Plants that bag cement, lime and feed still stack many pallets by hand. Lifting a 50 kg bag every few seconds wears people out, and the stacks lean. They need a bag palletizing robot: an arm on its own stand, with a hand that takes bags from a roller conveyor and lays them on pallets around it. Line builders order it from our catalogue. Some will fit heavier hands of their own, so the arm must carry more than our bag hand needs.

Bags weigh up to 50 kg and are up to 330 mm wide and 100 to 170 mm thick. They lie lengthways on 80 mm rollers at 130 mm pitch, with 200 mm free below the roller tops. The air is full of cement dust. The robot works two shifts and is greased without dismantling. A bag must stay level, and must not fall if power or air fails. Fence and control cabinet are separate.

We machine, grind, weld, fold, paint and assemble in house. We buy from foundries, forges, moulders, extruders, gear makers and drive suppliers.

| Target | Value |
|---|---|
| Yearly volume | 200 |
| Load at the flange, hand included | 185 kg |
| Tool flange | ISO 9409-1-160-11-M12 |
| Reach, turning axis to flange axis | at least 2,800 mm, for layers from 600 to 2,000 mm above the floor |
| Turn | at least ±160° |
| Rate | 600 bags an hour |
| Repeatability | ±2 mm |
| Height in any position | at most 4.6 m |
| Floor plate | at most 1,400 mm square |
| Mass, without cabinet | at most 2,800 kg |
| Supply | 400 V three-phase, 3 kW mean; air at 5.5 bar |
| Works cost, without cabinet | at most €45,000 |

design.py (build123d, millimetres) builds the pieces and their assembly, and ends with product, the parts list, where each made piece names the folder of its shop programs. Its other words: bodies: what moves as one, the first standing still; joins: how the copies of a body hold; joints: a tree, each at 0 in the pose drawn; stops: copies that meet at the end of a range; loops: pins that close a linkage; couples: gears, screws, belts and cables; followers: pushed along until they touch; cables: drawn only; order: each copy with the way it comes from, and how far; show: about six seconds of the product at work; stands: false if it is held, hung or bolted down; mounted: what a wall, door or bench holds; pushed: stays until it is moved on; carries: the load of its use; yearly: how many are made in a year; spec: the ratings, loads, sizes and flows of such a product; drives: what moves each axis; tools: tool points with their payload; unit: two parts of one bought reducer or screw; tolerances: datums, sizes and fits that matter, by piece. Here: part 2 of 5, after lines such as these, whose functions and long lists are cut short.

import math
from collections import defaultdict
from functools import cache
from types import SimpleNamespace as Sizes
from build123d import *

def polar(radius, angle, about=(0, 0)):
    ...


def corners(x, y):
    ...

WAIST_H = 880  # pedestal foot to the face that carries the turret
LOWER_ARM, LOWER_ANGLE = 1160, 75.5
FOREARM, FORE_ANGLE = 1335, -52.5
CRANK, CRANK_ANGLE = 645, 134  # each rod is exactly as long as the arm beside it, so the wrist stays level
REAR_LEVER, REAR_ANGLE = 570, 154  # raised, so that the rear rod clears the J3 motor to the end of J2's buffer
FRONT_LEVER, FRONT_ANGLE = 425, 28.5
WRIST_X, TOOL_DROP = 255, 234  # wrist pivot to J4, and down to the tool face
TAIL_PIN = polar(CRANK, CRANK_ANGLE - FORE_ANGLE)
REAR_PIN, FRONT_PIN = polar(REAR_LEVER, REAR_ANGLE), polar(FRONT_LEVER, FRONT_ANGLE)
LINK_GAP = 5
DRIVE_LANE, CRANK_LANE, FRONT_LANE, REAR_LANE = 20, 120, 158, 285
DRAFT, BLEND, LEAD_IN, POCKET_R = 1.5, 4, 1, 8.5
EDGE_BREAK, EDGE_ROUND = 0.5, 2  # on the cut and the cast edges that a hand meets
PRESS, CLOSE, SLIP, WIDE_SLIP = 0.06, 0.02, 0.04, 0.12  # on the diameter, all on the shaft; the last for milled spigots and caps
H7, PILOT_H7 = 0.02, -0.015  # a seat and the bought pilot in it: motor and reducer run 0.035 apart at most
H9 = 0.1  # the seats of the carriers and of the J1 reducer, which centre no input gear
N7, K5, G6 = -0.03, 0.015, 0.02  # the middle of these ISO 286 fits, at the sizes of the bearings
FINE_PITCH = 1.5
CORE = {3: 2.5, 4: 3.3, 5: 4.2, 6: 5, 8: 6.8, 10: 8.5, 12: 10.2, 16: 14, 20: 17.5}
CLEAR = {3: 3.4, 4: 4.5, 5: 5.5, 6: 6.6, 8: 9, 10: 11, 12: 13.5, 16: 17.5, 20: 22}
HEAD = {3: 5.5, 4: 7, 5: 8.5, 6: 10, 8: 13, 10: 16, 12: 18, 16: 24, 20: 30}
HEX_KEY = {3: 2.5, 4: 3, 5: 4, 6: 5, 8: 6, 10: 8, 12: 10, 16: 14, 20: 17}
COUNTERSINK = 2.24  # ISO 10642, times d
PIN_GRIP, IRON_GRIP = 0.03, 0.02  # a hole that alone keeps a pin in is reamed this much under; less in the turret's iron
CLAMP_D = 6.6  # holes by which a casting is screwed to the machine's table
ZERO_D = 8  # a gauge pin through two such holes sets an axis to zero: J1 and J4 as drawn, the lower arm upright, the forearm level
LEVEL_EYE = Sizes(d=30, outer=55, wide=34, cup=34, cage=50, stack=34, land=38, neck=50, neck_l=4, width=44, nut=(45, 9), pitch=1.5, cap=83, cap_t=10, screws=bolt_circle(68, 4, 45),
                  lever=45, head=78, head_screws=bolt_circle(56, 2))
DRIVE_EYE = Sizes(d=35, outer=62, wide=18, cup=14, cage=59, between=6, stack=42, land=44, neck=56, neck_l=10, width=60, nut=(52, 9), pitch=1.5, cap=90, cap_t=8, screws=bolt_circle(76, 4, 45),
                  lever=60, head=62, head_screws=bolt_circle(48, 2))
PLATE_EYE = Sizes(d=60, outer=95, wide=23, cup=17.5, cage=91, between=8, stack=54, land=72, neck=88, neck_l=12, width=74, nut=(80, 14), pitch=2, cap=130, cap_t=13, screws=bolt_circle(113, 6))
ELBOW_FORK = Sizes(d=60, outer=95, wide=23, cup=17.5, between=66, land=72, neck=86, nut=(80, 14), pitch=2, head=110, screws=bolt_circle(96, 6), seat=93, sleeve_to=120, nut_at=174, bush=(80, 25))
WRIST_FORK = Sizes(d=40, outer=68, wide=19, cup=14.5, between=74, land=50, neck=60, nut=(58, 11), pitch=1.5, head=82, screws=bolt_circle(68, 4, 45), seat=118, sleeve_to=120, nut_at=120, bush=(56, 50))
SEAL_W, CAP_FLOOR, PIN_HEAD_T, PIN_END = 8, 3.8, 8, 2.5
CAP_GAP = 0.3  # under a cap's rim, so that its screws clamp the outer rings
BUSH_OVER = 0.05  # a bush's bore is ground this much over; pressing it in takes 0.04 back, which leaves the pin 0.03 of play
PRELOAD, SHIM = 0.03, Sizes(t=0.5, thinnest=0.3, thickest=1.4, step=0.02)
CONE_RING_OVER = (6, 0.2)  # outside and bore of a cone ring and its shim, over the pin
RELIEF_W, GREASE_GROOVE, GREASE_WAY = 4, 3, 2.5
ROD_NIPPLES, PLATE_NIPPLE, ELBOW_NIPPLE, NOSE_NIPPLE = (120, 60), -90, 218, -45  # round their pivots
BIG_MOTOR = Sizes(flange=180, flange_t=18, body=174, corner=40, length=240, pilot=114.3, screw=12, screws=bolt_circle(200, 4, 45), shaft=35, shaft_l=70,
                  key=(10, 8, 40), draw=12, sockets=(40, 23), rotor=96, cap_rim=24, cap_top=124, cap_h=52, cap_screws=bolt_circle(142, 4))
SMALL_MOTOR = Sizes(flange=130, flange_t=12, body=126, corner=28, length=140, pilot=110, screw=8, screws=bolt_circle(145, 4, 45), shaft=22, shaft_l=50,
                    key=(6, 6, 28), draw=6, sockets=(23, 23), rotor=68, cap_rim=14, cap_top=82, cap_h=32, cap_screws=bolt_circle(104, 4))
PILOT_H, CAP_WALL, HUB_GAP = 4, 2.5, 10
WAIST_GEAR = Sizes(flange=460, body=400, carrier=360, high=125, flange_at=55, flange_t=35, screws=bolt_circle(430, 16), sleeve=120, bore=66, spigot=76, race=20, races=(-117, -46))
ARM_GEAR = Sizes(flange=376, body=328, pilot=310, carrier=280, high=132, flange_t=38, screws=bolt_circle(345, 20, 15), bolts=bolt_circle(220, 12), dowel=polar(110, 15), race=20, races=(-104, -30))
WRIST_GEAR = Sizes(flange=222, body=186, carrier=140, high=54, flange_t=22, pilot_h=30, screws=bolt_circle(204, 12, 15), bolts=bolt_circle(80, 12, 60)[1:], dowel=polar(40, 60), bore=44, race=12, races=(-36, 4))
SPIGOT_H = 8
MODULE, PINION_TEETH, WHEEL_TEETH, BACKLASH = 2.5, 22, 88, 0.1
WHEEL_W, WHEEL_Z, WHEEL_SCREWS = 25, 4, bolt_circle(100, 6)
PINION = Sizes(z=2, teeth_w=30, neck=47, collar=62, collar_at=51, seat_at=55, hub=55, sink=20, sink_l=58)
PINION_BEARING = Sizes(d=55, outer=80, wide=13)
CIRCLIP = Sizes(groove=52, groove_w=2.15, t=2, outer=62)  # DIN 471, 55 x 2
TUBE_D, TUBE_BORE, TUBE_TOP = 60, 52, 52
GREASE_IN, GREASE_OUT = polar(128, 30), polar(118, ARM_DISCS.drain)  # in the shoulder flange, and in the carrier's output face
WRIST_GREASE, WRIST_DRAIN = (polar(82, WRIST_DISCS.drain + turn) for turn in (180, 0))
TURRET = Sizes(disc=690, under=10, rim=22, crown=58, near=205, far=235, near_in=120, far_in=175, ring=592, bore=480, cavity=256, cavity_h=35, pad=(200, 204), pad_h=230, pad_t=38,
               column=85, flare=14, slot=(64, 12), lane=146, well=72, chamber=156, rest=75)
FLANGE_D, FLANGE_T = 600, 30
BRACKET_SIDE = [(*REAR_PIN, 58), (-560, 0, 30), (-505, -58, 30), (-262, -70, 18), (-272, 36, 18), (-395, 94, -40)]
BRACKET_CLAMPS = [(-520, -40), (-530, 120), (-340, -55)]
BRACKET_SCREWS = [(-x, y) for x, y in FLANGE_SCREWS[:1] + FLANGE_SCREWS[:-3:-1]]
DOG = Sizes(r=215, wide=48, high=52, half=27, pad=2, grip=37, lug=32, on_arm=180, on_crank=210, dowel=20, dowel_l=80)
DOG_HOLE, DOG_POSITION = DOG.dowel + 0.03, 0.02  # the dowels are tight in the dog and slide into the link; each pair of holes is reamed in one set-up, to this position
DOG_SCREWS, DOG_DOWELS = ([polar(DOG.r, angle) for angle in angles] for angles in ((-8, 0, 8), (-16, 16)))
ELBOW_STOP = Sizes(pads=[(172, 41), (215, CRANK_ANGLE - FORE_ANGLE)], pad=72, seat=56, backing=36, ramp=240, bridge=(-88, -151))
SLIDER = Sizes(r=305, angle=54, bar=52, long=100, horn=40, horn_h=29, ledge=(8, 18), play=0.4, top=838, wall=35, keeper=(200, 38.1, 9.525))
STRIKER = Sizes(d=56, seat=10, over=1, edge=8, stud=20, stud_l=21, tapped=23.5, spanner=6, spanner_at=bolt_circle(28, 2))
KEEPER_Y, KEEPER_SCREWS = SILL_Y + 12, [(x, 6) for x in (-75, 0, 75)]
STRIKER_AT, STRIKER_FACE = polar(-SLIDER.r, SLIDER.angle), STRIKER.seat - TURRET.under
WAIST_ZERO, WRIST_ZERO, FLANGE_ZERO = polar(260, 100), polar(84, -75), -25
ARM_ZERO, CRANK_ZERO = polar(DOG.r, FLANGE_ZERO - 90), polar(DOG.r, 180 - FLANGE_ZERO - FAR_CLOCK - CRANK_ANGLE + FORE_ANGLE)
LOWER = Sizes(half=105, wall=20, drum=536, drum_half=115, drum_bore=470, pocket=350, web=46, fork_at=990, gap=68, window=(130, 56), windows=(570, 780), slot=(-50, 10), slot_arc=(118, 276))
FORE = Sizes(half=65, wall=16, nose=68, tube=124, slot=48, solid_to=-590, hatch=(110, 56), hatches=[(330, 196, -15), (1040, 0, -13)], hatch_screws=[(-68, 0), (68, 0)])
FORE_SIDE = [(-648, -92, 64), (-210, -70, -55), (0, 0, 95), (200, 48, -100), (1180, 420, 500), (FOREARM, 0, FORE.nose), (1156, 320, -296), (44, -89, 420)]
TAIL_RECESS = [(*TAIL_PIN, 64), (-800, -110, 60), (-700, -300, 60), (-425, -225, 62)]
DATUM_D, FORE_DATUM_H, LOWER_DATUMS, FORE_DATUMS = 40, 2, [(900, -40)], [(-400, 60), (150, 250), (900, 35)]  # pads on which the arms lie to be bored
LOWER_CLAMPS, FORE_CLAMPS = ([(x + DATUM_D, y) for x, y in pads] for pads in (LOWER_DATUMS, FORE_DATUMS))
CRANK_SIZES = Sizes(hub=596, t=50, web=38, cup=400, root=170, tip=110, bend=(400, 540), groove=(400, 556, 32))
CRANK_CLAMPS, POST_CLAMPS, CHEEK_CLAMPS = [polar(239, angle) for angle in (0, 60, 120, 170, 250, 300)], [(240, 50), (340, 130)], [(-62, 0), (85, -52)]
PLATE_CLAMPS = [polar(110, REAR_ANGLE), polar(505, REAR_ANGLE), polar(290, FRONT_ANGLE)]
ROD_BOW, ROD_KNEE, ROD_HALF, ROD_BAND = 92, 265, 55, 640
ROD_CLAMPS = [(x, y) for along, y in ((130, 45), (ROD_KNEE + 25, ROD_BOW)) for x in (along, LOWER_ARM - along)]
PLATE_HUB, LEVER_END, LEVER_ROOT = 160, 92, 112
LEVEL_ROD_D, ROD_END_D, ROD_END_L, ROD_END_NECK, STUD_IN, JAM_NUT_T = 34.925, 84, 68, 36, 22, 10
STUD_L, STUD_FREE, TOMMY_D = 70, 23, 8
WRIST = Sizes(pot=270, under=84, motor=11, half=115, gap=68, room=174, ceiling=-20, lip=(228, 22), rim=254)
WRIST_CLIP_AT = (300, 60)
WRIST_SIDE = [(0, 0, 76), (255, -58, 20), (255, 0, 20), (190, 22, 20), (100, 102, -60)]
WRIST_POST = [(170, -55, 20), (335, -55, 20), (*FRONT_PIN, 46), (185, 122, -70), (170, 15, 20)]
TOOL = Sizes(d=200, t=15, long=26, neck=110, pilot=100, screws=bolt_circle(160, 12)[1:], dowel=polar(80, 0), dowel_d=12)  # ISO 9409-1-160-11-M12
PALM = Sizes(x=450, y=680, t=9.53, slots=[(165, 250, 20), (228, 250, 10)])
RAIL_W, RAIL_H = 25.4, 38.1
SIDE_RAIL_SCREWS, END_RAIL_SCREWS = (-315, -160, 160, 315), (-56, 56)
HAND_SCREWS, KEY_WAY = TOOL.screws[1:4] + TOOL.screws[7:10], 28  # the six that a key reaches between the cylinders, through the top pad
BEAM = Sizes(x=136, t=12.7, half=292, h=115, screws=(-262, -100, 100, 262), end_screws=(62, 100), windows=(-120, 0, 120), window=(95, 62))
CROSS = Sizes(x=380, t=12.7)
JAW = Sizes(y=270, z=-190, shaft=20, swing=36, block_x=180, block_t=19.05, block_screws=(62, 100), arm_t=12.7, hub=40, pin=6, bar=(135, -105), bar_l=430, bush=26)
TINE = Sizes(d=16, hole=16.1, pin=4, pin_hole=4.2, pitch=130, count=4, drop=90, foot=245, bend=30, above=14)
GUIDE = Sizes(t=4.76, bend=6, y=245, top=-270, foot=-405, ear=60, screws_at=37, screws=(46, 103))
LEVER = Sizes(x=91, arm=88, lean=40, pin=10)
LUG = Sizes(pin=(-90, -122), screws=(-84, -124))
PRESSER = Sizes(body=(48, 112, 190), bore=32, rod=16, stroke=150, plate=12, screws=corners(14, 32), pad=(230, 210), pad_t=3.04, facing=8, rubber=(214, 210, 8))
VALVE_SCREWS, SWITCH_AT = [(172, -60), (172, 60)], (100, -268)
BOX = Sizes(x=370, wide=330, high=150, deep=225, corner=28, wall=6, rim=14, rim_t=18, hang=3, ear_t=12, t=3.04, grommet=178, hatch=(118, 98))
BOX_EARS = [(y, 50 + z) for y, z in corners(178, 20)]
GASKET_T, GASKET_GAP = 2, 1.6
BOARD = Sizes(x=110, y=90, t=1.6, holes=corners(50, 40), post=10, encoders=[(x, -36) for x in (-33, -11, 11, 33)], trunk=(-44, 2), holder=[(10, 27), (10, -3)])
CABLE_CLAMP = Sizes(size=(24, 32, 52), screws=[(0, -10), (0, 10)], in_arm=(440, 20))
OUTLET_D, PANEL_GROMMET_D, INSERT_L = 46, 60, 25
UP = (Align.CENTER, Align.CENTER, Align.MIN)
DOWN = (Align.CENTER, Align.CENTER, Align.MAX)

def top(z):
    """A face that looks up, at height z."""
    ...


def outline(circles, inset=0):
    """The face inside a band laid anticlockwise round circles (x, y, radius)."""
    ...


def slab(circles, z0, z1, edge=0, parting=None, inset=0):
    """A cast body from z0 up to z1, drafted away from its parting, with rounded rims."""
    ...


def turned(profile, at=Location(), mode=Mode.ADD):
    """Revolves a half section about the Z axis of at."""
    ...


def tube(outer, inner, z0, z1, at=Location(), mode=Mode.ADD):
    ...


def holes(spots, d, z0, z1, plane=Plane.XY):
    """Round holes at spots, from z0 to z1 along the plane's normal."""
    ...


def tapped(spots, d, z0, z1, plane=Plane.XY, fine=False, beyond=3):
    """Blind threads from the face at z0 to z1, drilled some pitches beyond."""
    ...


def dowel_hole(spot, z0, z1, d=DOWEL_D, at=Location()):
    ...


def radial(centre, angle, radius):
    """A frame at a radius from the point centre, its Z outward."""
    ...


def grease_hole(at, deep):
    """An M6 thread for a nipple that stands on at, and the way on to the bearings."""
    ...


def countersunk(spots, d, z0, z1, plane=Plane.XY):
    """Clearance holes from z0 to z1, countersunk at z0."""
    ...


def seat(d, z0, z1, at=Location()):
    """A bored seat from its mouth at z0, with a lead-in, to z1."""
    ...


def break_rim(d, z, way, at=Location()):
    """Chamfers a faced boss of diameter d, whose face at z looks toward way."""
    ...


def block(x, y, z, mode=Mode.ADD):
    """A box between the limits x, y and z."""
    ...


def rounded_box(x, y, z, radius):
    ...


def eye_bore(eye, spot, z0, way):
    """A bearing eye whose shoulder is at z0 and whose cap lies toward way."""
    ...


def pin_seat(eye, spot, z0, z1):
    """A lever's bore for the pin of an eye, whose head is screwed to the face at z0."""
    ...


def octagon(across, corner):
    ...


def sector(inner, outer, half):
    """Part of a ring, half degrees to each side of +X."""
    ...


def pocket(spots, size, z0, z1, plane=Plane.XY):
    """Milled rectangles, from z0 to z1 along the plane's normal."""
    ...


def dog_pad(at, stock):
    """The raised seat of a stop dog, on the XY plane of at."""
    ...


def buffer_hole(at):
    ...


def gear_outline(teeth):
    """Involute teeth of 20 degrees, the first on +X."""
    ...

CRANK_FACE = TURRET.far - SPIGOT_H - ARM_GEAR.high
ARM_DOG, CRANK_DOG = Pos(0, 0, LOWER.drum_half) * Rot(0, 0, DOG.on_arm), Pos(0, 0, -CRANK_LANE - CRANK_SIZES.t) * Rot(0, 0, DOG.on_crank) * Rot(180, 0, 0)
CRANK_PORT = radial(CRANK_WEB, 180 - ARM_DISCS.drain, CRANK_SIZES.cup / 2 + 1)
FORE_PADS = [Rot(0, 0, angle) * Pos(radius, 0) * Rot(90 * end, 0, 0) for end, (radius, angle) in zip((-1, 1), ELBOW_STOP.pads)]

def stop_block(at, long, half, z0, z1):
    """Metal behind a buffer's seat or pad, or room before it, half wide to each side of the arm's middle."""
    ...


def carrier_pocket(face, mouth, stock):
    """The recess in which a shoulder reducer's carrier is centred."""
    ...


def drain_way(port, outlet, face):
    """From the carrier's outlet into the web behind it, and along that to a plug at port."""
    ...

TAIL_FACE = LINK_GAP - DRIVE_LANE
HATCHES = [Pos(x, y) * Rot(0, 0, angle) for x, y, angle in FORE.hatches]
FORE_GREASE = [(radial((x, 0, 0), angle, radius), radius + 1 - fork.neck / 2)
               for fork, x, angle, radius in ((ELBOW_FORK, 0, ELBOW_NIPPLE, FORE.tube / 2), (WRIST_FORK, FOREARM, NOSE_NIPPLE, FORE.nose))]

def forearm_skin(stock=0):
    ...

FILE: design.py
def forearm_room():
    """The hollow round the elbow tube and down the beam, with the cable slot and two hatches."""
    s = FORE
    with BuildPart() as room:
        add(slab(FORE_SIDE, s.wall - s.half, s.half - s.wall, 8, inset=s.wall))
        block((s.solid_to, FOREARM - 50), (-300, 400), (-s.half, s.half), Mode.INTERSECT)
        add(slab(TAIL_RECESS, -s.half, TAIL_FACE + s.wall, parting=-s.half, inset=-s.wall), mode=Mode.SUBTRACT)
        add(slab([(-110, -70, 20), (0, -125, 20), (115, -70, 20), (92, 10, 20)], -s.slot / 2, s.slot / 2, 6))
        tube(s.tube, 0, -s.half, s.half, mode=Mode.SUBTRACT)
        for at in FORE_PADS:
            add(stop_block(at, ELBOW_STOP.pad, s.half, 0, ELBOW_STOP.backing), mode=Mode.SUBTRACT)
        with BuildSketch(top(s.wall + 9 - s.half)), Locations(*HATCHES):
            SlotOverall(*s.hatch)
        extrude(amount=-60, taper=DRAFT)
    return room.part


def make_forearm():
    s = FORE
    with BuildPart() as arm:
        add(forearm_skin())
        add(forearm_room(), mode=Mode.SUBTRACT)
        for fork, x in ((ELBOW_FORK, 0), (WRIST_FORK, FOREARM)):
            holes([(x, 0)], fork.neck, -s.half, s.half)
            for way in (-1, 1):
                seat(fork.outer + N7, way * s.half, way * (s.half - LEAD_IN - SEAL_W - fork.wide), Pos(x, 0))
        seat(DRIVE_EYE.head + 2, s.half, TAIL_FACE + DRIVE_EYE.lever, Pos(*TAIL_PIN))
        pin_seat(DRIVE_EYE, TAIL_PIN, TAIL_FACE + DRIVE_EYE.lever, TAIL_FACE)
        for hatch in HATCHES:
            holes(s.hatch_screws, 5, -s.half, s.wall - s.half, Plane(hatch))
        holes(FORE_CLAMPS, CLAMP_D, -s.half, s.half)
        for spot in FORE_DATUMS:
            break_rim(DATUM_D - FORE_DATUM_H / 2, -s.half - FORE_DATUM_H, -1, Pos(*spot))
        for nipple in FORE_GREASE:
            grease_hole(*nipple)
    return arm.part


def beam(angle, rows, corner=10):
    """A cast beam along angle through rows (distance, width, z0, z1)."""
    sections = []
    for along, width, z0, z1 in rows:
        with BuildSketch(Plane((*polar(along, angle), (z0 + z1) / 2), x_dir=polar(1, angle + 90), z_dir=polar(1, angle))) as section:
            RectangleRounded(width, abs(z1 - z0), corner)
        sections.append(section.sketch.face())
    loft(sections, ruled=True)


def boss(spot, d, z0, z1, stock):
    """A round end with both faces machined."""
    turned([(0, z0 - stock), (d - 8, z0 - stock), (d - 8, z0), (d, z0 + 4), (d, z1 - 4), (d - 8, z1), (d - 8, z1 + stock), (0, z1 + stock)] if stock else
           [(0, z0), (d, z0, 4), (d, z1, 4), (0, z1)], Pos(*spot))


CRANK_TIP = -(DRIVE_LANE + DRIVE_EYE.width + LINK_GAP)


def crank_casting(stock=0):
    s, front, back = CRANK_SIZES, -CRANK_LANE, -CRANK_LANE - CRANK_SIZES.t
    tip = (CRANK_TIP - 5, CRANK_TIP - DRIVE_EYE.lever + 5)
    with BuildPart() as casting:
        turned([(0, back), (s.hub, back, 3), (s.hub - 2, front, 3), (s.cup + 4, front, 4), (s.cup, s.web - CRANK_FACE, 5), (0, s.web - CRANK_FACE)])
        beam(0, [(s.hub / 2 - 40, s.root, front - 1, back + 1), (s.bend[0], s.root - 35, front - 1, back + 1), (s.bend[1], s.tip, *tip), (CRANK, s.tip - 6, *tip)])
        boss((CRANK, 0), s.tip, CRANK_TIP - DRIVE_EYE.lever, CRANK_TIP, stock)
        turned(carrier_pocket(-CRANK_FACE, back, stock), mode=Mode.SUBTRACT)
        inner, outer, deep = s.groove
        turned([(inner, back), (outer, back), (outer - 4, back + deep, 5), (inner + 4, back + deep, 5)], mode=Mode.SUBTRACT)
        extrude(CRANK_DOG * sector(inner / 2 - 4, outer / 2 + 4, DOG.half + 2), -deep - 1)
        dog_pad(CRANK_DOG, stock)
        tube(44, 0, back, back + deep + 1, Pos(*CRANK_ZERO))
    return casting.part


def make_crank():
    with BuildPart() as crank:
        add(crank_casting())
        seat(ARM_GEAR.carrier + H9, -CRANK_FACE - SPIGOT_H, -CRANK_FACE)
        tapped(ARM_GEAR.bolts, 16, -CRANK_FACE, 24 - CRANK_FACE)  # blind: they lie inside the carrier's O-ring
        dowel_hole((-ARM_GEAR.dowel[0], ARM_GEAR.dowel[1]), -CRANK_FACE, 14 - CRANK_FACE)
        drain_way(CRANK_PORT, (-GREASE_OUT[0], GREASE_OUT[1]), -CRANK_FACE)
        pin_seat(DRIVE_EYE, (CRANK, 0), CRANK_TIP - DRIVE_EYE.lever, CRANK_TIP)
        holes(CRANK_CLAMPS, CLAMP_D, -CRANK_LANE - CRANK_SIZES.t, -CRANK_LANE)
        tapped(DOG_SCREWS, 16, DOG.pad, DOG.pad - 32, Plane(CRANK_DOG))
        holes(DOG_DOWELS, DOG_HOLE, DOG.pad, DOG.pad - 32, Plane(CRANK_DOG))
        dowel_hole(CRANK_ZERO, -CRANK_LANE - CRANK_SIZES.t, 14 - CRANK_LANE - CRANK_SIZES.t, ZERO_D)
    return crank.part


ROD_EYE_D, ROD_PAIR_Z = 2 * ROD_HALF + 6, DRIVE_EYE.neck_l + (DRIVE_EYE.stack - DRIVE_EYE.width) / 2
ROD_FACE_D = ROD_EYE_D - DRIVE_EYE.width * math.tan(math.radians(DRAFT))
ROD_GREASE = [(radial(centre, angle, ROD_EYE_D / 2), (ROD_EYE_D - DRIVE_EYE.neck) / 2) for centre, angle in zip([(0, 0, ROD_PAIR_Z), (LOWER_ARM, 0, -ROD_PAIR_Z)], ROD_NIPPLES)]


def bowed(half, start):
    """The drive rod's outline, half wide, beginning start along its end legs."""
    x, y = polar(start, math.degrees(math.atan2(ROD_BOW, ROD_KNEE)))
    knees, low = (ROD_KNEE + 25, LOWER_ARM - ROD_KNEE - 25), ROD_BOW - 150
    return [(x, y, half), *[(k, low, half - 150) for k in knees], (LOWER_ARM - x, y, half), *[(k, low, 150 + half) for k in knees[::-1]]]


def drive_rod_casting(stock=0):
    half = DRIVE_EYE.width / 2
    with BuildPart() as casting:
        add(slab(bowed(ROD_HALF, 0), 4 - half, half - 4, 7))
        channel = slab(bowed(ROD_HALF - 18, 115), -half - 6, 0, 5, parting=-half - 6)
        add(channel, mode=Mode.SUBTRACT)
        fillet(casting.faces().sort_by(Axis.Z)[0].inner_wires()[0].edges(), EDGE_ROUND)
        add(slab([(ROD_BAND + x, ROD_BOW + y, 6) for x, y in corners(10, ROD_HALF - 3)], 1 - half, half - 1, 3))
        add(channel, mode=Mode.SUBTRACT)
        for x in (0, LOWER_ARM):
            lean = 2 * (half + stock) * math.tan(math.radians(DRAFT))
            turned([(0, -half - stock), (ROD_EYE_D - lean, -half - stock), (ROD_EYE_D, 0), (ROD_EYE_D - lean, half + stock), (0, half + stock)], Pos(x, 0))
    return casting.part


def make_drive_rod():
    half = DRIVE_EYE.width / 2
    with BuildPart() as rod:
        add(drive_rod_casting())
        eye_bore(DRIVE_EYE, (0, 0), -half, 1)
        eye_bore(DRIVE_EYE, (LOWER_ARM, 0), half, -1)
        for x in (0, LOWER_ARM):
            for way in (-1, 1):
                break_rim(ROD_FACE_D, way * half, way, Pos(x, 0))
        holes(ROD_CLAMPS, CLAMP_D, 0, half)
        for nipple in ROD_GREASE:
            grease_hole(*nipple)
    return rod.part


FRONT_FACE, REAR_FACE = LINK_GAP - FRONT_LANE, LINK_GAP - REAR_LANE  # the levers' faces toward the levelling rods
PLATE_FACE = FRONT_FACE + LEVEL_EYE.lever
BRACKET_FACE = -(REAR_LANE + LEVEL_EYE.width + LINK_GAP)
PLATE_GREASE = radial((0, 0, PLATE_FACE - PLATE_EYE.neck_l - PLATE_EYE.stack / 2), PLATE_NIPPLE, PLATE_HUB / 2), (PLATE_HUB - PLATE_EYE.neck) / 2


def elbow_plate_casting(stock=0):
    t = LEVEL_EYE.lever
    root, rear = (FRONT_FACE + 4, PLATE_FACE - 5), (REAR_FACE + 5, REAR_FACE + t - 5)
    with BuildPart() as casting:
        boss((0, 0), PLATE_HUB, PLATE_FACE - PLATE_EYE.width, PLATE_FACE, stock)
        boss(FRONT_PIN, LEVER_END, FRONT_FACE, PLATE_FACE, stock)
        boss(REAR_PIN, LEVER_END, REAR_FACE, REAR_FACE + t, stock)
        beam(FRONT_ANGLE, [(20, LEVER_ROOT, root[0] - 15, root[1]), (FRONT_LEVER, LEVER_END - 6, root[0] + 1, root[1])], 8)
        beam(REAR_ANGLE, [(20, LEVER_ROOT, root[0] - 20, root[1]), (120, LEVER_ROOT, root[0] - 20, root[1]), (REAR_LEVER - 70, LEVER_END, rear[0], rear[1] + 8), (REAR_LEVER, LEVER_END - 6, *rear)], 8)
    return casting.part


def make_elbow_plate():
    with BuildPart() as plate:
        add(elbow_plate_casting())
        eye_bore(PLATE_EYE, (0, 0), PLATE_FACE, -1)
        holes(PLATE_CLAMPS, CLAMP_D, REAR_FACE, PLATE_FACE)
        for spot, face in ((FRONT_PIN, FRONT_FACE), (REAR_PIN, REAR_FACE)):
            pin_seat(LEVEL_EYE, spot, face + LEVEL_EYE.lever, face)
        grease_hole(*PLATE_GREASE)
    return plate.part


BRACKET_FOOT, BRACKET_BACK, BRACKET_GRIP = -(TURRET.far + FLANGE_T), BRACKET_FACE - LEVEL_EYE.lever, 104


def level_bracket_casting(stock=0):
    first, middle, last = BRACKET_SCREWS
    radius = math.hypot(*first)
    with BuildPart() as casting:
        add(slab(BRACKET_SIDE, BRACKET_BACK + 4, BRACKET_FACE - 4, 7))
        add(slab([(*first, 26), (*polar(14, 211), radius + 14), (*last, 26), (*polar(-60, 211), -radius - 22)], BRACKET_BACK, BRACKET_FOOT + stock, parting=BRACKET_BACK + LEVEL_EYE.lever / 2))
        fillet(casting.edges(Select.NEW), BLEND - 2 * EDGE_BREAK)
        chamfer(casting.edges().group_by(Axis.Z)[0], EDGE_BREAK)
        tube(LEVEL_EYE.head + 6, 0, BRACKET_BACK - stock, BRACKET_FACE + stock, Pos(*REAR_PIN))
    return casting.part


def make_level_bracket():
    with BuildPart() as bracket:
        add(level_bracket_casting())
        chamfer(bracket.edges().group_by(Axis.Z)[-1], EDGE_BREAK)
        for way, z in ((-1, BRACKET_BACK), (1, BRACKET_FACE)):
            break_rim(LEVEL_EYE.head + 6, z, way, Pos(*REAR_PIN))
        pin_seat(LEVEL_EYE, REAR_PIN, BRACKET_BACK, BRACKET_FACE)
        holes(BRACKET_CLAMPS, CLAMP_D, BRACKET_BACK, BRACKET_FACE)
        holes(BRACKET_SCREWS, CLEAR[16], BRACKET_BACK, BRACKET_FOOT)
        holes(BRACKET_SCREWS, HEAD[16] + 2, BRACKET_BACK, BRACKET_FOOT - BRACKET_GRIP)
    return bracket.part


J4 = Plane((WRIST_X, 0, 0), x_dir=(1, 0, 0), z_dir=(0, 1, 0))  # in the wrist body


def wrist_casting(stock=0):
    s, pad = WRIST, SMALL_MOTOR.flange / 2 + 3
    with BuildPart() as casting:
        add(slab(WRIST_SIDE, -s.half, s.half, 8))
        block((-120, WRIST_X + s.pot / 2), (-120, 150), (-s.gap, s.gap), Mode.SUBTRACT)
        fillet(casting.edges(Select.NEW), EDGE_ROUND)
        add(slab(WRIST_POST, FRONT_FACE + 4, PLATE_FACE - 4, 7))
        block((170, 335), (-68, 10), (PLATE_FACE - 10, -s.gap - 10))
        tube(LEVEL_EYE.head + 2, 0, FRONT_FACE - stock, PLATE_FACE + stock, Pos(*FRONT_PIN))
        turned([(0, -s.under - stock), (WRIST_GEAR.flange + 6, -s.under - stock), (WRIST_GEAR.flange + 6, 4 - s.under), (s.pot, 4 - s.under, 6), (s.pot, s.motor - 4, 6), (0, s.motor - 4)], J4.location)
        block((WRIST_X - pad - 10, WRIST_X + pad + 30), (s.motor - 4, 60), (-pad - 10, pad + 10), Mode.SUBTRACT)
        turned([(s.lip[0], -10), (s.rim, -10), (s.rim, s.lip[1], 4), (s.lip[0] + 2, s.lip[1], 3)], J4.location)
        with BuildSketch(J4):
            RectangleRounded(2 * pad - 4, 2 * pad - 4, 12)
        extrude(amount=s.motor + stock)
        bore, floor = WRIST_GEAR.body - 2 * stock, WRIST_GEAR.pilot_h + 2 - s.under - stock
        turned([(0, -s.under - stock), (bore, -s.under - stock), (bore, floor), (s.room, floor), (s.room, s.ceiling), (SMALL_MOTOR.pilot + 6, s.ceiling), (SMALL_MOTOR.pilot + 4, s.motor - SPIGOT_H),
                (SMALL_MOTOR.pilot - 2 * stock, s.motor - SPIGOT_H), (SMALL_MOTOR.pilot - 2 * stock, s.motor + stock), (0, s.motor + stock)], J4.location, Mode.SUBTRACT)
        add(rounded_box((186, 324), (-58, 4), (FRONT_FACE - 10, -s.half - 3), 8), mode=Mode.SUBTRACT)
        fillet(casting.edges(Select.NEW), EDGE_ROUND)
        for way in (-1, 1):
            tube(WRIST_FORK.head + 6, 0, way * (s.half - 5), way * (WRIST_FORK.seat + stock))
    return casting.part


def make_wrist_body():
    s, fork = WRIST, WRIST_FORK
    with BuildPart() as wrist:
        add(wrist_casting())
        for way, post in ((-1, FRONT_FACE), (1, PLATE_FACE)):
            seat(fork.bush[0], way * fork.seat, way * s.gap)
            break_rim(fork.head + 6, way * fork.seat, way)
            break_rim(LEVEL_EYE.head + 2, post, way, Pos(*FRONT_PIN))
        break_rim(WRIST_GEAR.flange + 6, -s.under, -1, J4.location)
        tapped(fork.screws, 5, fork.seat, fork.seat - 14)
        pin_seat(LEVEL_EYE, FRONT_PIN, PLATE_FACE, FRONT_FACE)
        holes(POST_CLAMPS, CLAMP_D, FRONT_FACE, PLATE_FACE)
        holes(CHEEK_CLAMPS, CLAMP_D, -s.half, s.half)
        tapped([WRIST_CLIP_AT], 5, PLATE_FACE - 4, PLATE_FACE - 18)
        seat(WRIST_GEAR.body + H7, -s.under, WRIST_GEAR.pilot_h + 2 - s.under, J4.location)
        tapped(WRIST_GEAR.screws, 8, -s.under, 21 - s.under, J4)
        seat(SMALL_MOTOR.pilot + H7, s.motor, s.motor - SPIGOT_H, J4.location)
        tapped(SMALL_MOTOR.screws, 8, s.motor, s.motor - 21, J4)  # blind: there is grease below
        holes([WRIST_GREASE], 6, s.motor - 4, s.motor - 12, J4)
        holes([WRIST_GREASE], CORE[6], s.motor - 12, s.ceiling, J4)
    return wrist.part


# ================================================================ Pivots. A profile is a half section of (diameter, z, chamfer); stock is left a side for grinding.
def revolved(profile):
    with BuildPart() as piece:
        turned(profile)
    return piece.part


def threaded_end(kit, shank, nut_at):
    """From the bearing seat over the relief and the locknut's thread to the end of a pin."""
    root, end = kit.d - 1.6 * kit.pitch, -nut_at - kit.nut[1] - PIN_END
    return [(shank, RELIEF_W - nut_at), (root, RELIEF_W - nut_at), (root, -nut_at), (kit.d, -nut_at), (kit.d, end, kit.pitch), (0, end)]


def eye_nut_at(eye):
    return eye.lever + LINK_GAP + eye.neck_l + eye.stack


def eye_pin_profile(eye, stock=0):
    """It slides in by hand. The locknut clamps head, lever, spacer and inner rings together."""
    d = eye.d - CLOSE + 2 * stock
    return [(0, PIN_HEAD_T), (eye.head, PIN_HEAD_T, LEAD_IN), (eye.head, 0), (d, 0), *threaded_end(eye, d, eye_nut_at(eye))]


BEARING_FACE = FORE.half - LEAD_IN - SEAL_W  # outer face of the forearm's bearings


def fork_pin_profile(fork, stock=0):
    land, d, step = fork.land - CLOSE + 2 * stock, fork.d + 2 * stock, BEARING_FACE - fork.seat
    return [(0, PIN_HEAD_T), (fork.head, PIN_HEAD_T, LEAD_IN), (fork.head, 0), (land, 0), (land, step, LEAD_IN + stock), (d, step), *threaded_end(fork, d, fork.seat + fork.nut_at)]


def ring_profile(outer, inner, length, stock=0, bore_stock=0, end_stock=0):
    outer, inner, length = outer + 2 * stock, inner - 2 * bore_stock, length + end_stock
    return [(inner, length, 0.5 + bore_stock + end_stock), (outer, length, 0.5 + stock + end_stock), (outer, 0, 0.5 + stock), (inner, 0, 0.5 + bore_stock)]


def spacer_profile(eye, stock=0):
    return ring_profile(eye.land, eye.d + 0.2, LINK_GAP + eye.neck_l, stock)


def sleeve_profile(fork, stock=0):
    return ring_profile(fork.land - CLOSE, fork.d + CLOSE, fork.sleeve_to - BEARING_FACE, stock, stock)


def bush_profile(fork, stock=0):
    outer, length = fork.bush
    return ring_profile(outer + PRESS, fork.land + BUSH_OVER, length, stock, stock)


def cone_ring_profile(kit, stock=0):
    """Between the cones of a pair, with a shim. The locknut clamps them solid, so each pair on a pin keeps a preload of its own."""
    return ring_profile(*[kit.d + over for over in CONE_RING_OVER], kit.between - SHIM.t - PRELOAD, end_stock=stock)


def cup_ring_profile(eye, stock=0):
    return ring_profile(eye.outer - WIDE_SLIP, eye.cage - 5, eye.between, end_stock=stock)


def cap_profile(eye):
    """The spigot bears on the outer ring; the locknut turns inside it."""
    spigot, floor = eye.neck_l + eye.stack - (eye.wide - eye.cup) - eye.width - CAP_GAP, eye.cap_t - CAP_FLOOR
    return [(0, eye.cap_t), (eye.cap, eye.cap_t, 0.5), (eye.cap, 0), (eye.outer - WIDE_SLIP, 0), (eye.outer - WIDE_SLIP, spigot, 0.3), (eye.cage, spigot), (eye.cage, floor), (0, floor)]


def plug_profile(d, t):
    return [(0, t), (d, t, EDGE_BREAK), (d, 0, EDGE_BREAK), (0, 0)]


# Each plug is screwed to its pin's head, by a thread that also draws the pin.
ELBOW_PLUG = ELBOW_FORK.head + 1.7, LOWER.half - ELBOW_FORK.seat - PIN_HEAD_T
TAIL_PLUG = DRIVE_EYE.head + 1.7, FORE.half - TAIL_FACE - DRIVE_EYE.lever - PIN_HEAD_T


def bearing_cap(eye):
    with BuildPart() as cap:
        turned(cap_profile(eye))
        countersunk(eye.screws, 5, eye.cap_t, 0)
    return cap.part


def flanged_pin(profile, screws, plugged=False):
    with BuildPart() as pin:
        turned(profile)
        countersunk(screws, 5, PIN_HEAD_T, 0)
        if plugged:
            tapped([(0, 0)], 5, PIN_HEAD_T, PIN_HEAD_T - 14)
    return pin.part


def cup_ring(eye):
    """Between the cups of a pair. A groove and two holes let the nipple's grease in."""
    middle = eye.between / 2
    with BuildPart() as ring:
        turned(cup_ring_profile(eye))
        tube(eye.outer, eye.cage, middle - GREASE_GROOVE / 2, middle + GREASE_GROOVE / 2, mode=Mode.SUBTRACT)
        holes([(0, middle)], GREASE_WAY, -eye.outer, eye.outer, Plane.YZ)
    return ring.part


def pin_plug(d, t):
    with BuildPart() as plug:
        turned(plug_profile(d, t))
        countersunk([(0, 0)], 5, t, 0)
    return plug.part


def make_level_pin():
    return flanged_pin(eye_pin_profile(LEVEL_EYE), LEVEL_EYE.head_screws)


def make_drive_pin():
    return flanged_pin(eye_pin_profile(DRIVE_EYE), DRIVE_EYE.head_screws, plugged=True)


def make_elbow_pin():
    return flanged_pin(fork_pin_profile(ELBOW_FORK), ELBOW_FORK.screws, plugged=True)


def make_wrist_pin():
    return flanged_pin(fork_pin_profile(WRIST_FORK), WRIST_FORK.screws)


def make_elbow_bush():
    return revolved(bush_profile(ELBOW_FORK))


def make_wrist_bush():
    return revolved(bush_profile(WRIST_FORK))


def make_elbow_spacer():
    return revolved(cone_ring_profile(ELBOW_FORK))


def make_wrist_spacer():
    return revolved(cone_ring_profile(WRIST_FORK))


def make_drive_cone_ring():
    return revolved(cone_ring_profile(DRIVE_EYE))


def make_plate_cone_ring():
    return revolved(cone_ring_profile(PLATE_EYE))


def make_drive_cup_ring():
    return cup_ring(DRIVE_EYE)


def make_plate_cup_ring():
    return cup_ring(PLATE_EYE)


def make_level_spacer():
    return revolved(spacer_profile(LEVEL_EYE))


def make_drive_spacer():
    return revolved(spacer_profile(DRIVE_EYE))


def make_elbow_sleeve():
    return revolved(sleeve_profile(ELBOW_FORK))


def make_wrist_sleeve():
    return revolved(sleeve_profile(WRIST_FORK))


def make_level_cap():
    return bearing_cap(LEVEL_EYE)


def make_drive_cap():
    return bearing_cap(DRIVE_EYE)


def make_elbow_cap():
    return bearing_cap(PLATE_EYE)


def make_elbow_plug():
    return pin_plug(*ELBOW_PLUG)


def make_tail_plug():
    return pin_plug(*TAIL_PLUG)


def rod_end_outline():
    neck = ROD_END_NECK / 2
    return outline([(0, 0, ROD_END_D / 2), (ROD_END_L - 14, -neck - 12, -12), (ROD_END_L - 3, 3 - neck, 3), (ROD_END_L - 3, neck - 3, 3), (ROD_END_L - 14, neck + 12, -12)])


def rod_eye(fine):
    half = LEVEL_EYE.width / 2
    with BuildPart() as eye:
        extrude(rod_end_outline(), half, both=True)
        eye_bore(LEVEL_EYE, (0, 0), -half, 1)
        tapped([(0, 0)], 20, ROD_END_L, ROD_END_L - STUD_IN - 5, Plane.YZ, fine)
    return eye.part


def make_rod_end():
    return rod_eye(fine=False)


def make_fine_rod_end():
    return rod_eye(fine=True)


def level_rod(centres):
    """M20 at one end and M20 x 1.5 at the other: a turn by the tommy hole alters the length by 1, which levels the wrist."""
    half = centres / 2 - ROD_END_L - STUD_FREE
    with BuildPart() as rod:
        with BuildSketch(Plane.YZ):
            Circle(LEVEL_ROD_D / 2)
        extrude(amount=half, both=True)
        for way in (-1, 1):
            tapped([(0, 0)], 20, way * half, way * (half - STUD_IN - 9), Plane.YZ, fine=way > 0)
        holes([(60 - half, 0)], TOMMY_D, -LEVEL_ROD_D, LEVEL_ROD_D)
    return rod.part


def make_rear_rod():
    return level_rod(LOWER_ARM)


def make_front_rod():
    return level_rod(FOREARM)


# ================================================================ End stops
DOG_ENDS = [Rot(0, 0, way * DOG.half) * Pos(DOG.r, 0, DOG.high / 2) * Rot(-90 * way, 0, 0) for way in (-1, 1)]
SLIDER_ENDS = [Pos(way * SLIDER.long / 2, SLIDER.bar / 2, 0) * Rot(0, 90 * way, 0) for way in (-1, 1)]
STRIKER_L, STRIKER_NECK = WAIST_H + STRIKER_FACE - SLIDER.top - STRIKER.over, STRIKER.stud - 1.6 * FINE_PITCH
STRIKER_PROFILE = [(0, STRIKER.stud_l), (STRIKER.stud, STRIKER.stud_l, FINE_PITCH), (STRIKER.stud, RELIEF_W), (STRIKER_NECK, RELIEF_W), (STRIKER_NECK, 0),
                   (STRIKER.d - WIDE_SLIP, 0, 0.5), (STRIKER.d - WIDE_SLIP, -STRIKER_L, STRIKER.edge), (0, -STRIKER_L)]

def make_stop_dog():
    with BuildPart() as dog:
        extrude(sector(DOG.r - DOG.wide / 2, DOG.r + DOG.wide / 2, DOG.half), DOG.high)
        holes(DOG_SCREWS, CLEAR[16], 0, DOG.high)
        holes(DOG_SCREWS, HEAD[16] + 2, DOG.grip, DOG.high)
        holes(DOG_DOWELS, DOG.dowel - PIN_GRIP, 0, DOG.high)
        for end in DOG_ENDS:
            buffer_hole(end)
    return dog.part


def make_stop_slider():
    """X runs along the trough, Y up, and Z outward."""
    s = SLIDER
    with BuildPart() as slider:
        with BuildSketch() as side:
            Rectangle(s.long, s.bar, align=(Align.CENTER, Align.MIN))
            Rectangle(s.horn, s.bar + s.horn_h, align=(Align.CENTER, Align.MIN))
            fillet(side.vertices().group_by(Axis.Y)[1].sort_by(Axis.X)[1:3], POCKET_R)
        extrude(amount=s.bar / 2, both=True)
        block((-s.long / 2, s.long / 2), (0, s.ledge[1]), (0, s.bar / 2 + s.ledge[0]))
        for end in SLIDER_ENDS:
            buffer_hole(end)
    return slider.part


def make_striker():
    """Its body is sunk in the turret and takes the shear; the stud keeps it from tipping."""
    with BuildPart() as striker:
        turned(STRIKER_PROFILE)
        for spot in STRIKER.spanner_at:
            dowel_hole(spot, -STRIKER_L, STRIKER.spanner - STRIKER_L, STRIKER.spanner)
    return striker.part


def make_slider_keeper():
    with BuildPart() as keeper:
        Box(*SLIDER.keeper, align=UP)
        holes(KEEPER_SCREWS, CLEAR[10], 0, SLIDER.keeper[2])
    return keeper.part


# ================================================================ Waist gears, cable tube, tool flange and encoder caps
PINION_L = TURRET.pad_h - HUB_GAP - PINION.z
PINION_BORE_L = BIG_MOTOR.shaft_l - HUB_GAP
KEYWAY_L, KEYWAY_TO = 48, 20.8  # DIN 6885, 10 x 8 on a 35 shaft


def pinion_profile(stock=0):
    """stock: what is left on the bearing seat and in the bore for grinding."""
    s, tip, hub, bore, floor = PINION, MODULE * (PINION_TEETH + 2), PINION.hub + K5 + 2 * stock, BIG_MOTOR.shaft - 2 * stock, PINION_L - PINION_BORE_L
    groove = s.seat_at + PINION_BEARING.wide
    seat_end, past = groove + 7, groove + CIRCLIP.groove_w
    return [(bore, PINION_L, LEAD_IN), (s.hub - 1, PINION_L, LEAD_IN), (s.hub - 1, seat_end + 2), (hub, seat_end),
            (hub, past), (CIRCLIP.groove, past), (CIRCLIP.groove, groove), (hub, groove), (hub, s.seat_at), (s.collar, s.seat_at), (s.collar, s.collar_at),
            (s.neck, s.collar_at), (s.neck, s.teeth_w), (tip, s.teeth_w), (tip, 0), (s.sink, 0), (s.sink, s.sink_l), (CLEAR[12], s.sink_l), (CLEAR[12], floor), (bore, floor)]


# The flanks of both gears stay as hobbed and hardened, not ground
def make_waist_pinion():
    with BuildPart() as pinion:
        turned(pinion_profile())
        tube(2 * PINION.neck, PINION.neck - 4, 0, PINION.teeth_w, mode=Mode.SUBTRACT)
        with BuildSketch():
            add(gear_outline(PINION_TEETH))
            Circle(PINION.sink, mode=Mode.SUBTRACT)
        extrude(amount=PINION.teeth_w)
        block((0, KEYWAY_TO), (-BIG_MOTOR.key[0] / 2, BIG_MOTOR.key[0] / 2), (PINION_L - KEYWAY_L, PINION_L), Mode.SUBTRACT)
    return pinion.part


def centre_gear_profile(stock=0):
    tip, bore = MODULE * (WHEEL_TEETH + 2), WAIST_GEAR.spigot - 2 * stock
    return [(bore, WHEEL_W), (tip, WHEEL_W), (tip, 0), (bore, 0, LEAD_IN + stock)]


def make_centre_gear():
    with BuildPart() as gear:
        with BuildSketch():
            add(gear_outline(WHEEL_TEETH))
        extrude(amount=WHEEL_W)
        seat(WAIST_GEAR.spigot, 0, WHEEL_W)
        holes(WHEEL_SCREWS, CLEAR[8], 0, WHEEL_W)
        holes(WHEEL_SCREWS, HEAD[8] + 2, WHEEL_W - 9, WHEEL_W)
    return gear.part


TUBE_L, TUBE_PRESS, SEAL_LEAD = WAIST_GEAR.high + TUBE_TOP + 30, 0.07, 7.5


def tube_profile(stock=0):
    """The lower end leads the seal on at 15 degrees, as DIN 3760 asks."""
    d = TUBE_D + 2 * stock
    return [(TUBE_BORE, TUBE_L, LEAD_IN), (d + TUBE_PRESS, TUBE_L, LEAD_IN + stock), (d + TUBE_PRESS, TUBE_L - 20), (d, TUBE_L - 22), (d, SEAL_LEAD * (1 + stock / 2)), (TUBE_D - 4, 0), (TUBE_BORE, 0, LEAD_IN)]


def make_cable_tube():
    return revolved(tube_profile())


TOOL_BOLT_SEAT = 19
TOOL_PROFILE = [(0, TOOL.long + 6), (WRIST_GEAR.bore - SLIP, TOOL.long + 6, LEAD_IN), (WRIST_GEAR.bore - SLIP, TOOL.long), (TOOL.neck, TOOL.long, LEAD_IN), (TOOL.neck, TOOL.t, 6),
                (TOOL.d, TOOL.t, 2), (TOOL.d, 0, LEAD_IN), (TOOL.pilot, 0, LEAD_IN), (TOOL.pilot, SPIGOT_H), (0, SPIGOT_H)]


def make_tool_flange():
    with BuildPart() as flange:
        turned(TOOL_PROFILE)
        holes(WRIST_GEAR.bolts, CLEAR[10], SPIGOT_H, TOOL.long)
        holes(WRIST_GEAR.bolts, HEAD[10] + 2, SPIGOT_H, TOOL_BOLT_SEAT)
        dowel_hole(WRIST_GEAR.dowel, TOOL.long, TOOL.long - 12)
        holes(TOOL.screws, 12, 0, TOOL.t)
        holes([TOOL.dowel], TOOL.dowel_d, 0, TOOL.t)
        holes([WRIST_ZERO], ZERO_D, 0, TOOL.t)
    return flange.part


CAP_BOSS_D, CAP_WELL_D, CAP_STEP_R = 14, 9.6, 1.5


def cap_body(motor, inset=0):
    """The outside of an encoder cap or, inset by its wall, the room in it."""
    with BuildPart() as body:
        extrude(octagon(motor.body - 2 * inset, motor.corner - 0.6 * inset), motor.cap_rim - inset, taper=3)
        fillet(body.edges().group_by(Axis.Z)[-1], 4 - inset)
        extrude(octagon(motor.cap_top - 2 * inset, 0.28 * motor.cap_top - 0.6 * inset), motor.cap_h - inset, taper=3)
        ledge = body.faces().filter_by(Plane.XY).sort_by(Axis.Z)[-2]
        fillet(ledge.inner_wires()[0].edges(), CAP_STEP_R + inset)
        fillet(body.edges().group_by(Axis.Z)[-1], 4 - inset)
    return body.part


def cap_wells(motor):
    with BuildPart() as wells:
        for spot in motor.cap_screws:
            turned([(0, 0), (CLEAR[4], 0), (CLEAR[4], CAP_WALL), (CAP_WELL_D - 1, CAP_WALL), (CAP_WELL_D, motor.cap_rim), (0, motor.cap_rim)], Pos(*spot))
    return wells.part


def cap_room(motor):
    with BuildPart() as room:
        add(cap_body(motor, CAP_WALL))
        for spot in motor.cap_screws:
            turned([(0, 0), (CAP_BOSS_D - 2, 0), (CAP_BOSS_D - 1.2, motor.cap_rim), (0, motor.cap_rim)], Pos(*spot), Mode.SUBTRACT)
    return room.part


def encoder_cap(motor):
    with BuildPart() as cap:
        add(cap_body(motor))
        add(cap_room(motor), mode=Mode.SUBTRACT)
        add(cap_wells(motor), mode=Mode.SUBTRACT)
    return cap.part


def make_large_encoder_cap():
    return encoder_cap(BIG_MOTOR)


def make_small_encoder_cap():
    return encoder_cap(SMALL_MOTOR)


# ================================================================ Covers and connector box
HATCH_T = 1.9


def hatch_cover(spots, d):
    with BuildPart() as cover:
        with BuildSketch():
            SlotOverall(FORE.hatch[0] + 50, FORE.hatch[1] + 20)
        extrude(amount=HATCH_T)
        holes(FORE.hatch_screws, CLEAR[5], 0, HATCH_T)
        holes(spots, d, 0, HATCH_T)
    return cover.part


def make_hatch_cover():
    return hatch_cover(CABLE_CLAMP.screws, CLEAR[5])


def make_outlet_cover():
    return hatch_cover([(0, 0)], OUTLET_D)


def bent(points, t, radius):
    """The section of a strip t thick, in the XZ plane. points are its outside corners, anticlockwise."""
    with BuildSketch(Plane.XZ) as section:
        with BuildLine():
            FilletPolyline(*points, radius=radius + t)
            offset(amount=t, side=Side.LEFT)
        make_face()
    return section.sketch


POWER_SOCKET, SIGNAL_SOCKET = Sizes(at=(45, -70), size=(36, 112)), Sizes(at=(45, 75), size=(36, 86))
AIR_INLET, BOARD_AT = (100, -110), (64, 78)
BOX_SIDE = [(BOX.high / 2 + x, y, BOX.corner) for x, y in corners(BOX.high / 2 - BOX.corner, BOX.wide / 2 - BOX.corner)]
PANEL_SCREWS = [(x, y) for x in (BOX.rim / 2, BOX.high - BOX.rim / 2) for y in (-132, -44, 44, 132)] + [(BOX.high / 2, way * (BOX.wide - BOX.rim) / 2) for way in (-1, 1)]
COVER_SIDE = [(x, y, 8) for x, y in corners(*[size / 2 + BOX.rim - 8 for size in BOX.hatch])]
COVER_SCREWS = corners(*[(size + BOX.rim) / 2 for size in BOX.hatch])
BOX_FLOOR = (-45, BOX.wide / 2 - BOX.corner), (0, BOX.deep - 8)
BOX_INSIDE = BOX.high - BOX.rim - BOX.wall - 1


def socket_screws(socket):
    return [(socket.at[0] + x, socket.at[1] + y) for x, y in corners(16, socket.size[1] / 2 + 9)]


def connector_box_casting(stock=0):
    """A tub with its rim on z = 0. X runs down from the deck, on which it hangs by two ears."""
    s = BOX
    with BuildPart() as casting:
        add(slab(BOX_SIDE, 0, s.deep, parting=0, inset=s.rim - s.wall))
        fillet(casting.edges().group_by(Axis.Z)[-1], BLEND + s.wall)
        add(slab(BOX_SIDE, 0, s.rim_t, parting=0))
        block((s.high - s.rim - s.wall, s.high + stock), *BOX_FLOOR)
        for way in (-1, 1):
            block((-s.hang, s.ear_t - s.hang), (way * (s.wide / 2 - 45), way * (s.wide / 2 + 25)), (s.rim_t - 2, 84))
            block((0, s.corner), (way * (s.wide / 2 - 45), way * (s.wide / 2 - 11)), (s.rim_t - 2, 84))
        if stock:
            extrude(outline(BOX_SIDE), -stock)
        with BuildPart(mode=Mode.SUBTRACT) as room:
            add(slab(BOX_SIDE, -10, s.deep - s.wall, parting=0, inset=s.rim))
            fillet(room.edges().group_by(Axis.Z)[-1], BLEND)
        pocket([BOARD_AT], [size - 2 * stock for size in s.hatch], s.high + stock, BOX_INSIDE, Plane.YZ)
    return casting.part


def make_connector_box():
    s = BOX
    with BuildPart() as box:
        add(connector_box_casting())
        seat(PANEL_GROMMET_D, s.high, BOX_INSIDE, Plane.YZ.location * Pos(0, s.grommet))
        tapped(COVER_SCREWS, 5, s.high, s.high - 9, Plane(Plane.YZ.location * Pos(*BOARD_AT)))
        tapped(PANEL_SCREWS, 5, 0, 10)
        holes(BOX_EARS, CLEAR[6], -s.hang, s.ear_t - s.hang, Plane.YZ)
    return box.part


def box_lid(side, screws, t, opening=()):
    """A lid of the box or, with its opening, the gasket under it."""
    with BuildPart() as lid:
        extrude(outline(side), t)
        holes(screws, CLEAR[5], 0, t)
        if opening:
            extrude(outline(opening), t, mode=Mode.SUBTRACT)
    return lid.part


def make_connector_panel():
    with BuildPart() as panel:
        add(box_lid(BOX_SIDE, PANEL_SCREWS, BOX.t))
        with BuildSketch():
            for socket in (POWER_SOCKET, SIGNAL_SOCKET):
                with Locations(socket.at):
                    RectangleRounded(*socket.size, 2)
        extrude(amount=BOX.t, mode=Mode.SUBTRACT)
        holes(socket_screws(POWER_SOCKET) + socket_screws(SIGNAL_SOCKET), CLEAR[4], 0, BOX.t)
        holes([AIR_INLET], 16.5, 0, BOX.t)
    return panel.part


def make_panel_gasket():
    return box_lid(BOX_SIDE, PANEL_SCREWS, GASKET_T, [(x, y, r - BOX.rim) for x, y, r in BOX_SIDE])


def make_battery_cover():
    """It carries the board, and comes down with it when the cells are changed; the board's lamp then shows that the encoders have their 5 V."""
    with BuildPart() as cover:
        add(box_lid(COVER_SIDE, COVER_SCREWS, BOX.t))
        holes(BOARD.holes, 4.2, 0, BOX.t)
    return cover.part


def make_cover_gasket():
    return box_lid(COVER_SIDE, COVER_SCREWS, GASKET_T, [(x, y, POCKET_R) for x, y in corners(*[size / 2 - POCKET_R for size in BOX.hatch])])


def make_battery_board():
    with BuildPart() as board:
        with BuildSketch():
            Rectangle(BOARD.x, BOARD.y)
            with Locations(*BOARD.holes):
                Circle(1.6, mode=Mode.SUBTRACT)
            with Locations(*BOARD.holder):
                Circle(2, mode=Mode.SUBTRACT)
        extrude(amount=BOARD.t)
    return board.part


# ================================================================ Gripper
RAIL_X, RAIL_Y = (PALM.x - RAIL_W) / 2, (PALM.y - RAIL_W) / 2
LUG_SCREWS = [(way * LEVER.x, way * y) for way in (1, -1) for y in LUG.screws]
BEAM_SCREWS = [(way * BEAM.x, y) for way in (1, -1) for y in BEAM.screws]
RAIL_SCREWS = [(way * RAIL_X, y) for way in (1, -1) for y in SIDE_RAIL_SCREWS] + [(x, way * RAIL_Y) for way in (1, -1) for x in END_RAIL_SCREWS]
CENTRING_D = 40
CENTRING_PROFILE = [(0, SPIGOT_H - 1), (TOOL.pilot - SLIP, SPIGOT_H - 1, LEAD_IN), (TOOL.pilot - SLIP, 0), (CENTRING_D - SLIP, 0), (CENTRING_D - SLIP, -6, 0.5), (0, -6)]


def make_gripper_plate():
    with BuildPart() as plate:
        with BuildSketch():
            RectangleRounded(PALM.x, PALM.y, 2)
            for y, length, width in PALM.slots:
                with Locations((0, y), (0, -y)):
                    SlotOverall(length, width, mode=Mode.SUBTRACT)
        extrude(amount=-PALM.t)
        chamfer(plate.edges().filter_by(Plane.XY), EDGE_BREAK)
        seat(CENTRING_D, 0, -PALM.t)
        holes([*HAND_SCREWS, WRIST_ZERO], CLEAR[12], 0, -PALM.t)
        holes([TOOL.dowel], TOOL.dowel_d - PIN_GRIP, 0, -PALM.t)
        holes(RAIL_SCREWS + BEAM_SCREWS + LUG_SCREWS + PRESSER.screws, CLEAR[6], 0, -PALM.t)
        holes(VALVE_SCREWS, 5, 0, -PALM.t)
        holes([SWITCH_AT], 12, 0, -PALM.t)
    return plate.part


def make_centring_disc():
    with BuildPart() as disc:
        turned(CENTRING_PROFILE)
        countersunk(PRESSER.screws, 6, SPIGOT_H - 1, 0)
    return disc.part


def rail(length, screws):
    with BuildPart() as bar:
        Box(length, RAIL_W, RAIL_H, align=DOWN)
        tapped([(x, 0) for x in screws], 6, 0, -14)
    return bar.part


def make_side_rail():
    return rail(PALM.y, SIDE_RAIL_SCREWS)


def make_end_rail():
    return rail(PALM.x - 2 * RAIL_W - 1, END_RAIL_SCREWS)


def make_gripper_beam():
    """Y runs down from the plate."""
    with BuildPart() as plate:
        with BuildSketch():
            Rectangle(2 * BEAM.half, BEAM.h, align=(Align.CENTER, Align.MIN))
            with Locations(*[(x, BEAM.h / 2 + 4) for x in BEAM.windows]):
                RectangleRounded(*BEAM.window, 20, mode=Mode.SUBTRACT)
        extrude(amount=BEAM.t)
        tapped([(x, BEAM.t / 2) for x in BEAM.screws], 6, 0, -14, Plane.XZ)
        for way in (-1, 1):
            tapped([(y, BEAM.t / 2) for y in BEAM.end_screws], 6, way * BEAM.half, way * (BEAM.half - 16), Plane.YZ)
            holes([(way * (GUIDE.y - GUIDE.screws_at), y) for y in GUIDE.screws], 8, 0, BEAM.t)
    return plate.part


def make_cross_plate():
    with BuildPart() as plate:
        with BuildSketch():
            Rectangle(CROSS.x, BEAM.h, align=(Align.CENTER, Align.MIN))
        extrude(amount=CROSS.t)
        holes([(way * BEAM.x, y) for way in (-1, 1) for y in BEAM.end_screws], CLEAR[6], 0, CROSS.t)
        holes([(way * JAW.block_x, y) for way in (-1, 1) for y in JAW.block_screws], 8, 0, CROSS.t)
    return plate.part


BLOCK_HALF = BEAM.half - JAW.y
BLOCK_SCREWS = [-JAW.z - PALM.t - depth for depth in JAW.block_screws]


def make_jaw_block():
    with BuildPart() as hanger:
        high = BLOCK_SCREWS[0] + 12
        extrude(outline([(0, 0, BLOCK_HALF), (BLOCK_HALF - 3, high, 3), (3 - BLOCK_HALF, high, 3)]), JAW.block_t)
        seat(JAW.bush, JAW.block_t, 0)
        holes([(y, JAW.block_t / 2) for y in BLOCK_SCREWS], CLEAR[8], -BLOCK_HALF, BLOCK_HALF, Plane.YZ)
    return hanger.part


BUSH_FLANGE = 3
ARM_X = JAW.block_x - JAW.block_t / 2 - BUSH_FLANGE - 0.3 - JAW.arm_t / 2
SHAFT_HALF = JAW.block_x + 14
SHAFT_PROFILE = [(0, SHAFT_HALF), (JAW.shaft - SLIP, SHAFT_HALF, LEAD_IN), (JAW.shaft - SLIP, -SHAFT_HALF, LEAD_IN), (0, -SHAFT_HALF)]
BAR_TOP = JAW.bar[1] + RAIL_W / 2
BAR_SCREWS = [(way * ARM_X, y) for way in (-1, 1) for y in (-10, 10)]


def make_jaw_shaft():
    with BuildPart() as shaft:
        turned(SHAFT_PROFILE)
        holes([(0, z) for z in (-ARM_X, LEVER.x, ARM_X)], JAW.pin - PIN_GRIP, -JAW.shaft, JAW.shaft, Plane.YZ)
    return shaft.part


CROSS_PIN = Plane.YZ.rotated((0, 0, LEVER.lean))  # square to the lever, nearly square to the arms


def make_jaw_arm():
    x = JAW.bar[0]
    with BuildPart() as arm:
        extrude(outline([(0, 0, JAW.hub / 2), (x - 26, BAR_TOP + 3, 3), (x + 16, BAR_TOP + 3, 3), (x + 9, BAR_TOP + 22, 10)]), JAW.arm_t)
        seat(JAW.shaft, JAW.arm_t, 0)
        holes([(0, JAW.arm_t / 2)], JAW.pin, -JAW.hub, JAW.hub, CROSS_PIN)
        tapped([(x + y, JAW.arm_t / 2) for _, y in BAR_SCREWS[:2]], 6, -BAR_TOP, -BAR_TOP - 17, Plane.XZ)
    return arm.part


def make_jaw_lever():
    with BuildPart() as lever:
        extrude(outline([(0, 0, JAW.hub / 2), (0, LEVER.arm, 12)]), JAW.arm_t)
        seat(JAW.shaft, JAW.arm_t, 0)
        holes([(0, LEVER.arm)], LEVER.pin, 0, JAW.arm_t)
        holes([(0, JAW.arm_t / 2)], JAW.pin, -JAW.hub, JAW.hub, Plane.YZ)
    return lever.part


def make_cylinder_lug():
    with BuildPart() as lug:
        extrude(outline([(*LUG.pin, 12), (LUG.screws[0] + 28, -PALM.t - 3, 3), (LUG.screws[1] - 20, -PALM.t - 3, 3)]), JAW.arm_t)
        holes([LUG.pin], LEVER.pin, 0, JAW.arm_t)
        tapped([(x, JAW.arm_t / 2) for x in LUG.screws], 6, PALM.t, PALM.t + 13, Plane.XZ)
    return lug.part


TINE_X = [(k - (TINE.count - 1) / 2) * TINE.pitch for k in range(TINE.count)]


def make_jaw_bar():
    with BuildPart() as bar:
        Box(JAW.bar_l, RAIL_H, RAIL_W, align=DOWN)
        holes([(x, 0) for x in TINE_X], TINE.hole, 0, -RAIL_W)
        holes([(x, -RAIL_W / 2) for x in TINE_X], TINE.pin, -RAIL_H, RAIL_H, Plane.XZ)
        holes(BAR_SCREWS, CLEAR[6], 0, -RAIL_W)
    return bar.part


def make_tine():
    """Pinned in the bar. The foot lies level when the jaw is shut."""
    knee = (0, -RAIL_W / 2 - TINE.drop)
    with BuildPart() as tine:
        with BuildLine(Plane.YZ):
            FilletPolyline((0, TINE.above), knee, polar(TINE.foot, 180 + JAW.swing, knee), radius=TINE.bend)
        with BuildSketch(top(TINE.above)):
            Circle(TINE.d / 2)
        sweep()
        chamfer([face.edge() for face in tine.faces().filter_by(GeomType.PLANE)], LEAD_IN)
        holes([(0, -RAIL_W / 2)], TINE.pin_hole, -TINE.d, TINE.d, Plane.XZ)
    return tine.part


GUIDE_HALF = BEAM.x + BEAM.t / 2 + GUIDE.t


def make_side_guide():
    """Y is the height; two ears reach up to the beams."""
    ear_top = -PALM.t - GUIDE.screws[0] + 14
    with BuildPart() as guide:
        section = bent([(-GUIDE_HALF, GUIDE.ear), (-GUIDE_HALF, 0), (GUIDE_HALF, 0), (GUIDE_HALF, GUIDE.ear)], GUIDE.t, GUIDE.bend)
        extrude(Pos(0, GUIDE.foot) * section, ear_top - GUIDE.foot, dir=(0, 1, 0))
        block((-GUIDE_HALF, GUIDE_HALF), (GUIDE.top, ear_top), (0, GUIDE.t + GUIDE.bend + 3), Mode.SUBTRACT)
        holes([(-PALM.t - depth, GUIDE.screws_at) for depth in GUIDE.screws], CLEAR[8], -GUIDE_HALF, GUIDE_HALF, Plane.YZ)
    return guide.part


def make_top_pad():
    half = PRESSER.pad[0] / 2
    with BuildPart() as pad:
        extrude(bent([(-half, 22), (-half, 0), (half, 0), (half, 22)], PRESSER.pad_t, 4), PRESSER.pad[1] / 2, both=True)
        holes(PRESSER.screws, CLEAR[6], 0, PRESSER.pad_t)
        holes(HAND_SCREWS, KEY_WAY, 0, PRESSER.pad_t)
    return pad.part


def make_pad_facing():
    """It grips the bag, and keeps the screw heads off it."""
    with BuildPart() as facing:
        with BuildSketch():
            RectangleRounded(*PRESSER.rubber)
        extrude(amount=PRESSER.facing)
        holes(PRESSER.screws, HEAD[6] + 4, 0, PRESSER.facing)
        holes(HAND_SCREWS, KEY_WAY, 0, PRESSER.facing)
    return facing.part


# ================================================================ Bought parts
def key_socket(across, z0, z1):
    with BuildSketch(top(z0)) as hexagon:
        RegularPolygon(across / 2, 6, major_radius=False)
    extrude(hexagon.sketch, z1 - z0, mode=Mode.SUBTRACT)


def make_screw(d, length):
    """ISO 4762"""
    with BuildPart() as screw:
        turned([(0, d), (HEAD[d], d, d / 10), (HEAD[d], 0), (d, 0), (d, -length, min(0.12 * d, 0.6)), (0, -length)])
        key_socket(HEX_KEY[d], 0.45 * d, d)
    return screw.part


def make_flat_screw(d, length):
    """ISO 10642"""
    with BuildPart() as screw:
        turned([(0, 0), (COUNTERSINK * d, 0), (d, (d - COUNTERSINK * d) / 2), (d, -length, 0.6), (0, -length)])
        key_socket(d - 2, -0.4 * d, 0)
    return screw.part


def make_nut(d, across, high):
    with BuildPart() as nut:
        with BuildSketch():
            RegularPolygon(across / 2, 6, major_radius=False)
        extrude(amount=high)
        turned([(d, 0), (1.2 * across, 0, 0.09 * across), (1.2 * across, high, 0.09 * across), (d, high)], mode=Mode.INTERSECT)
    return nut.part
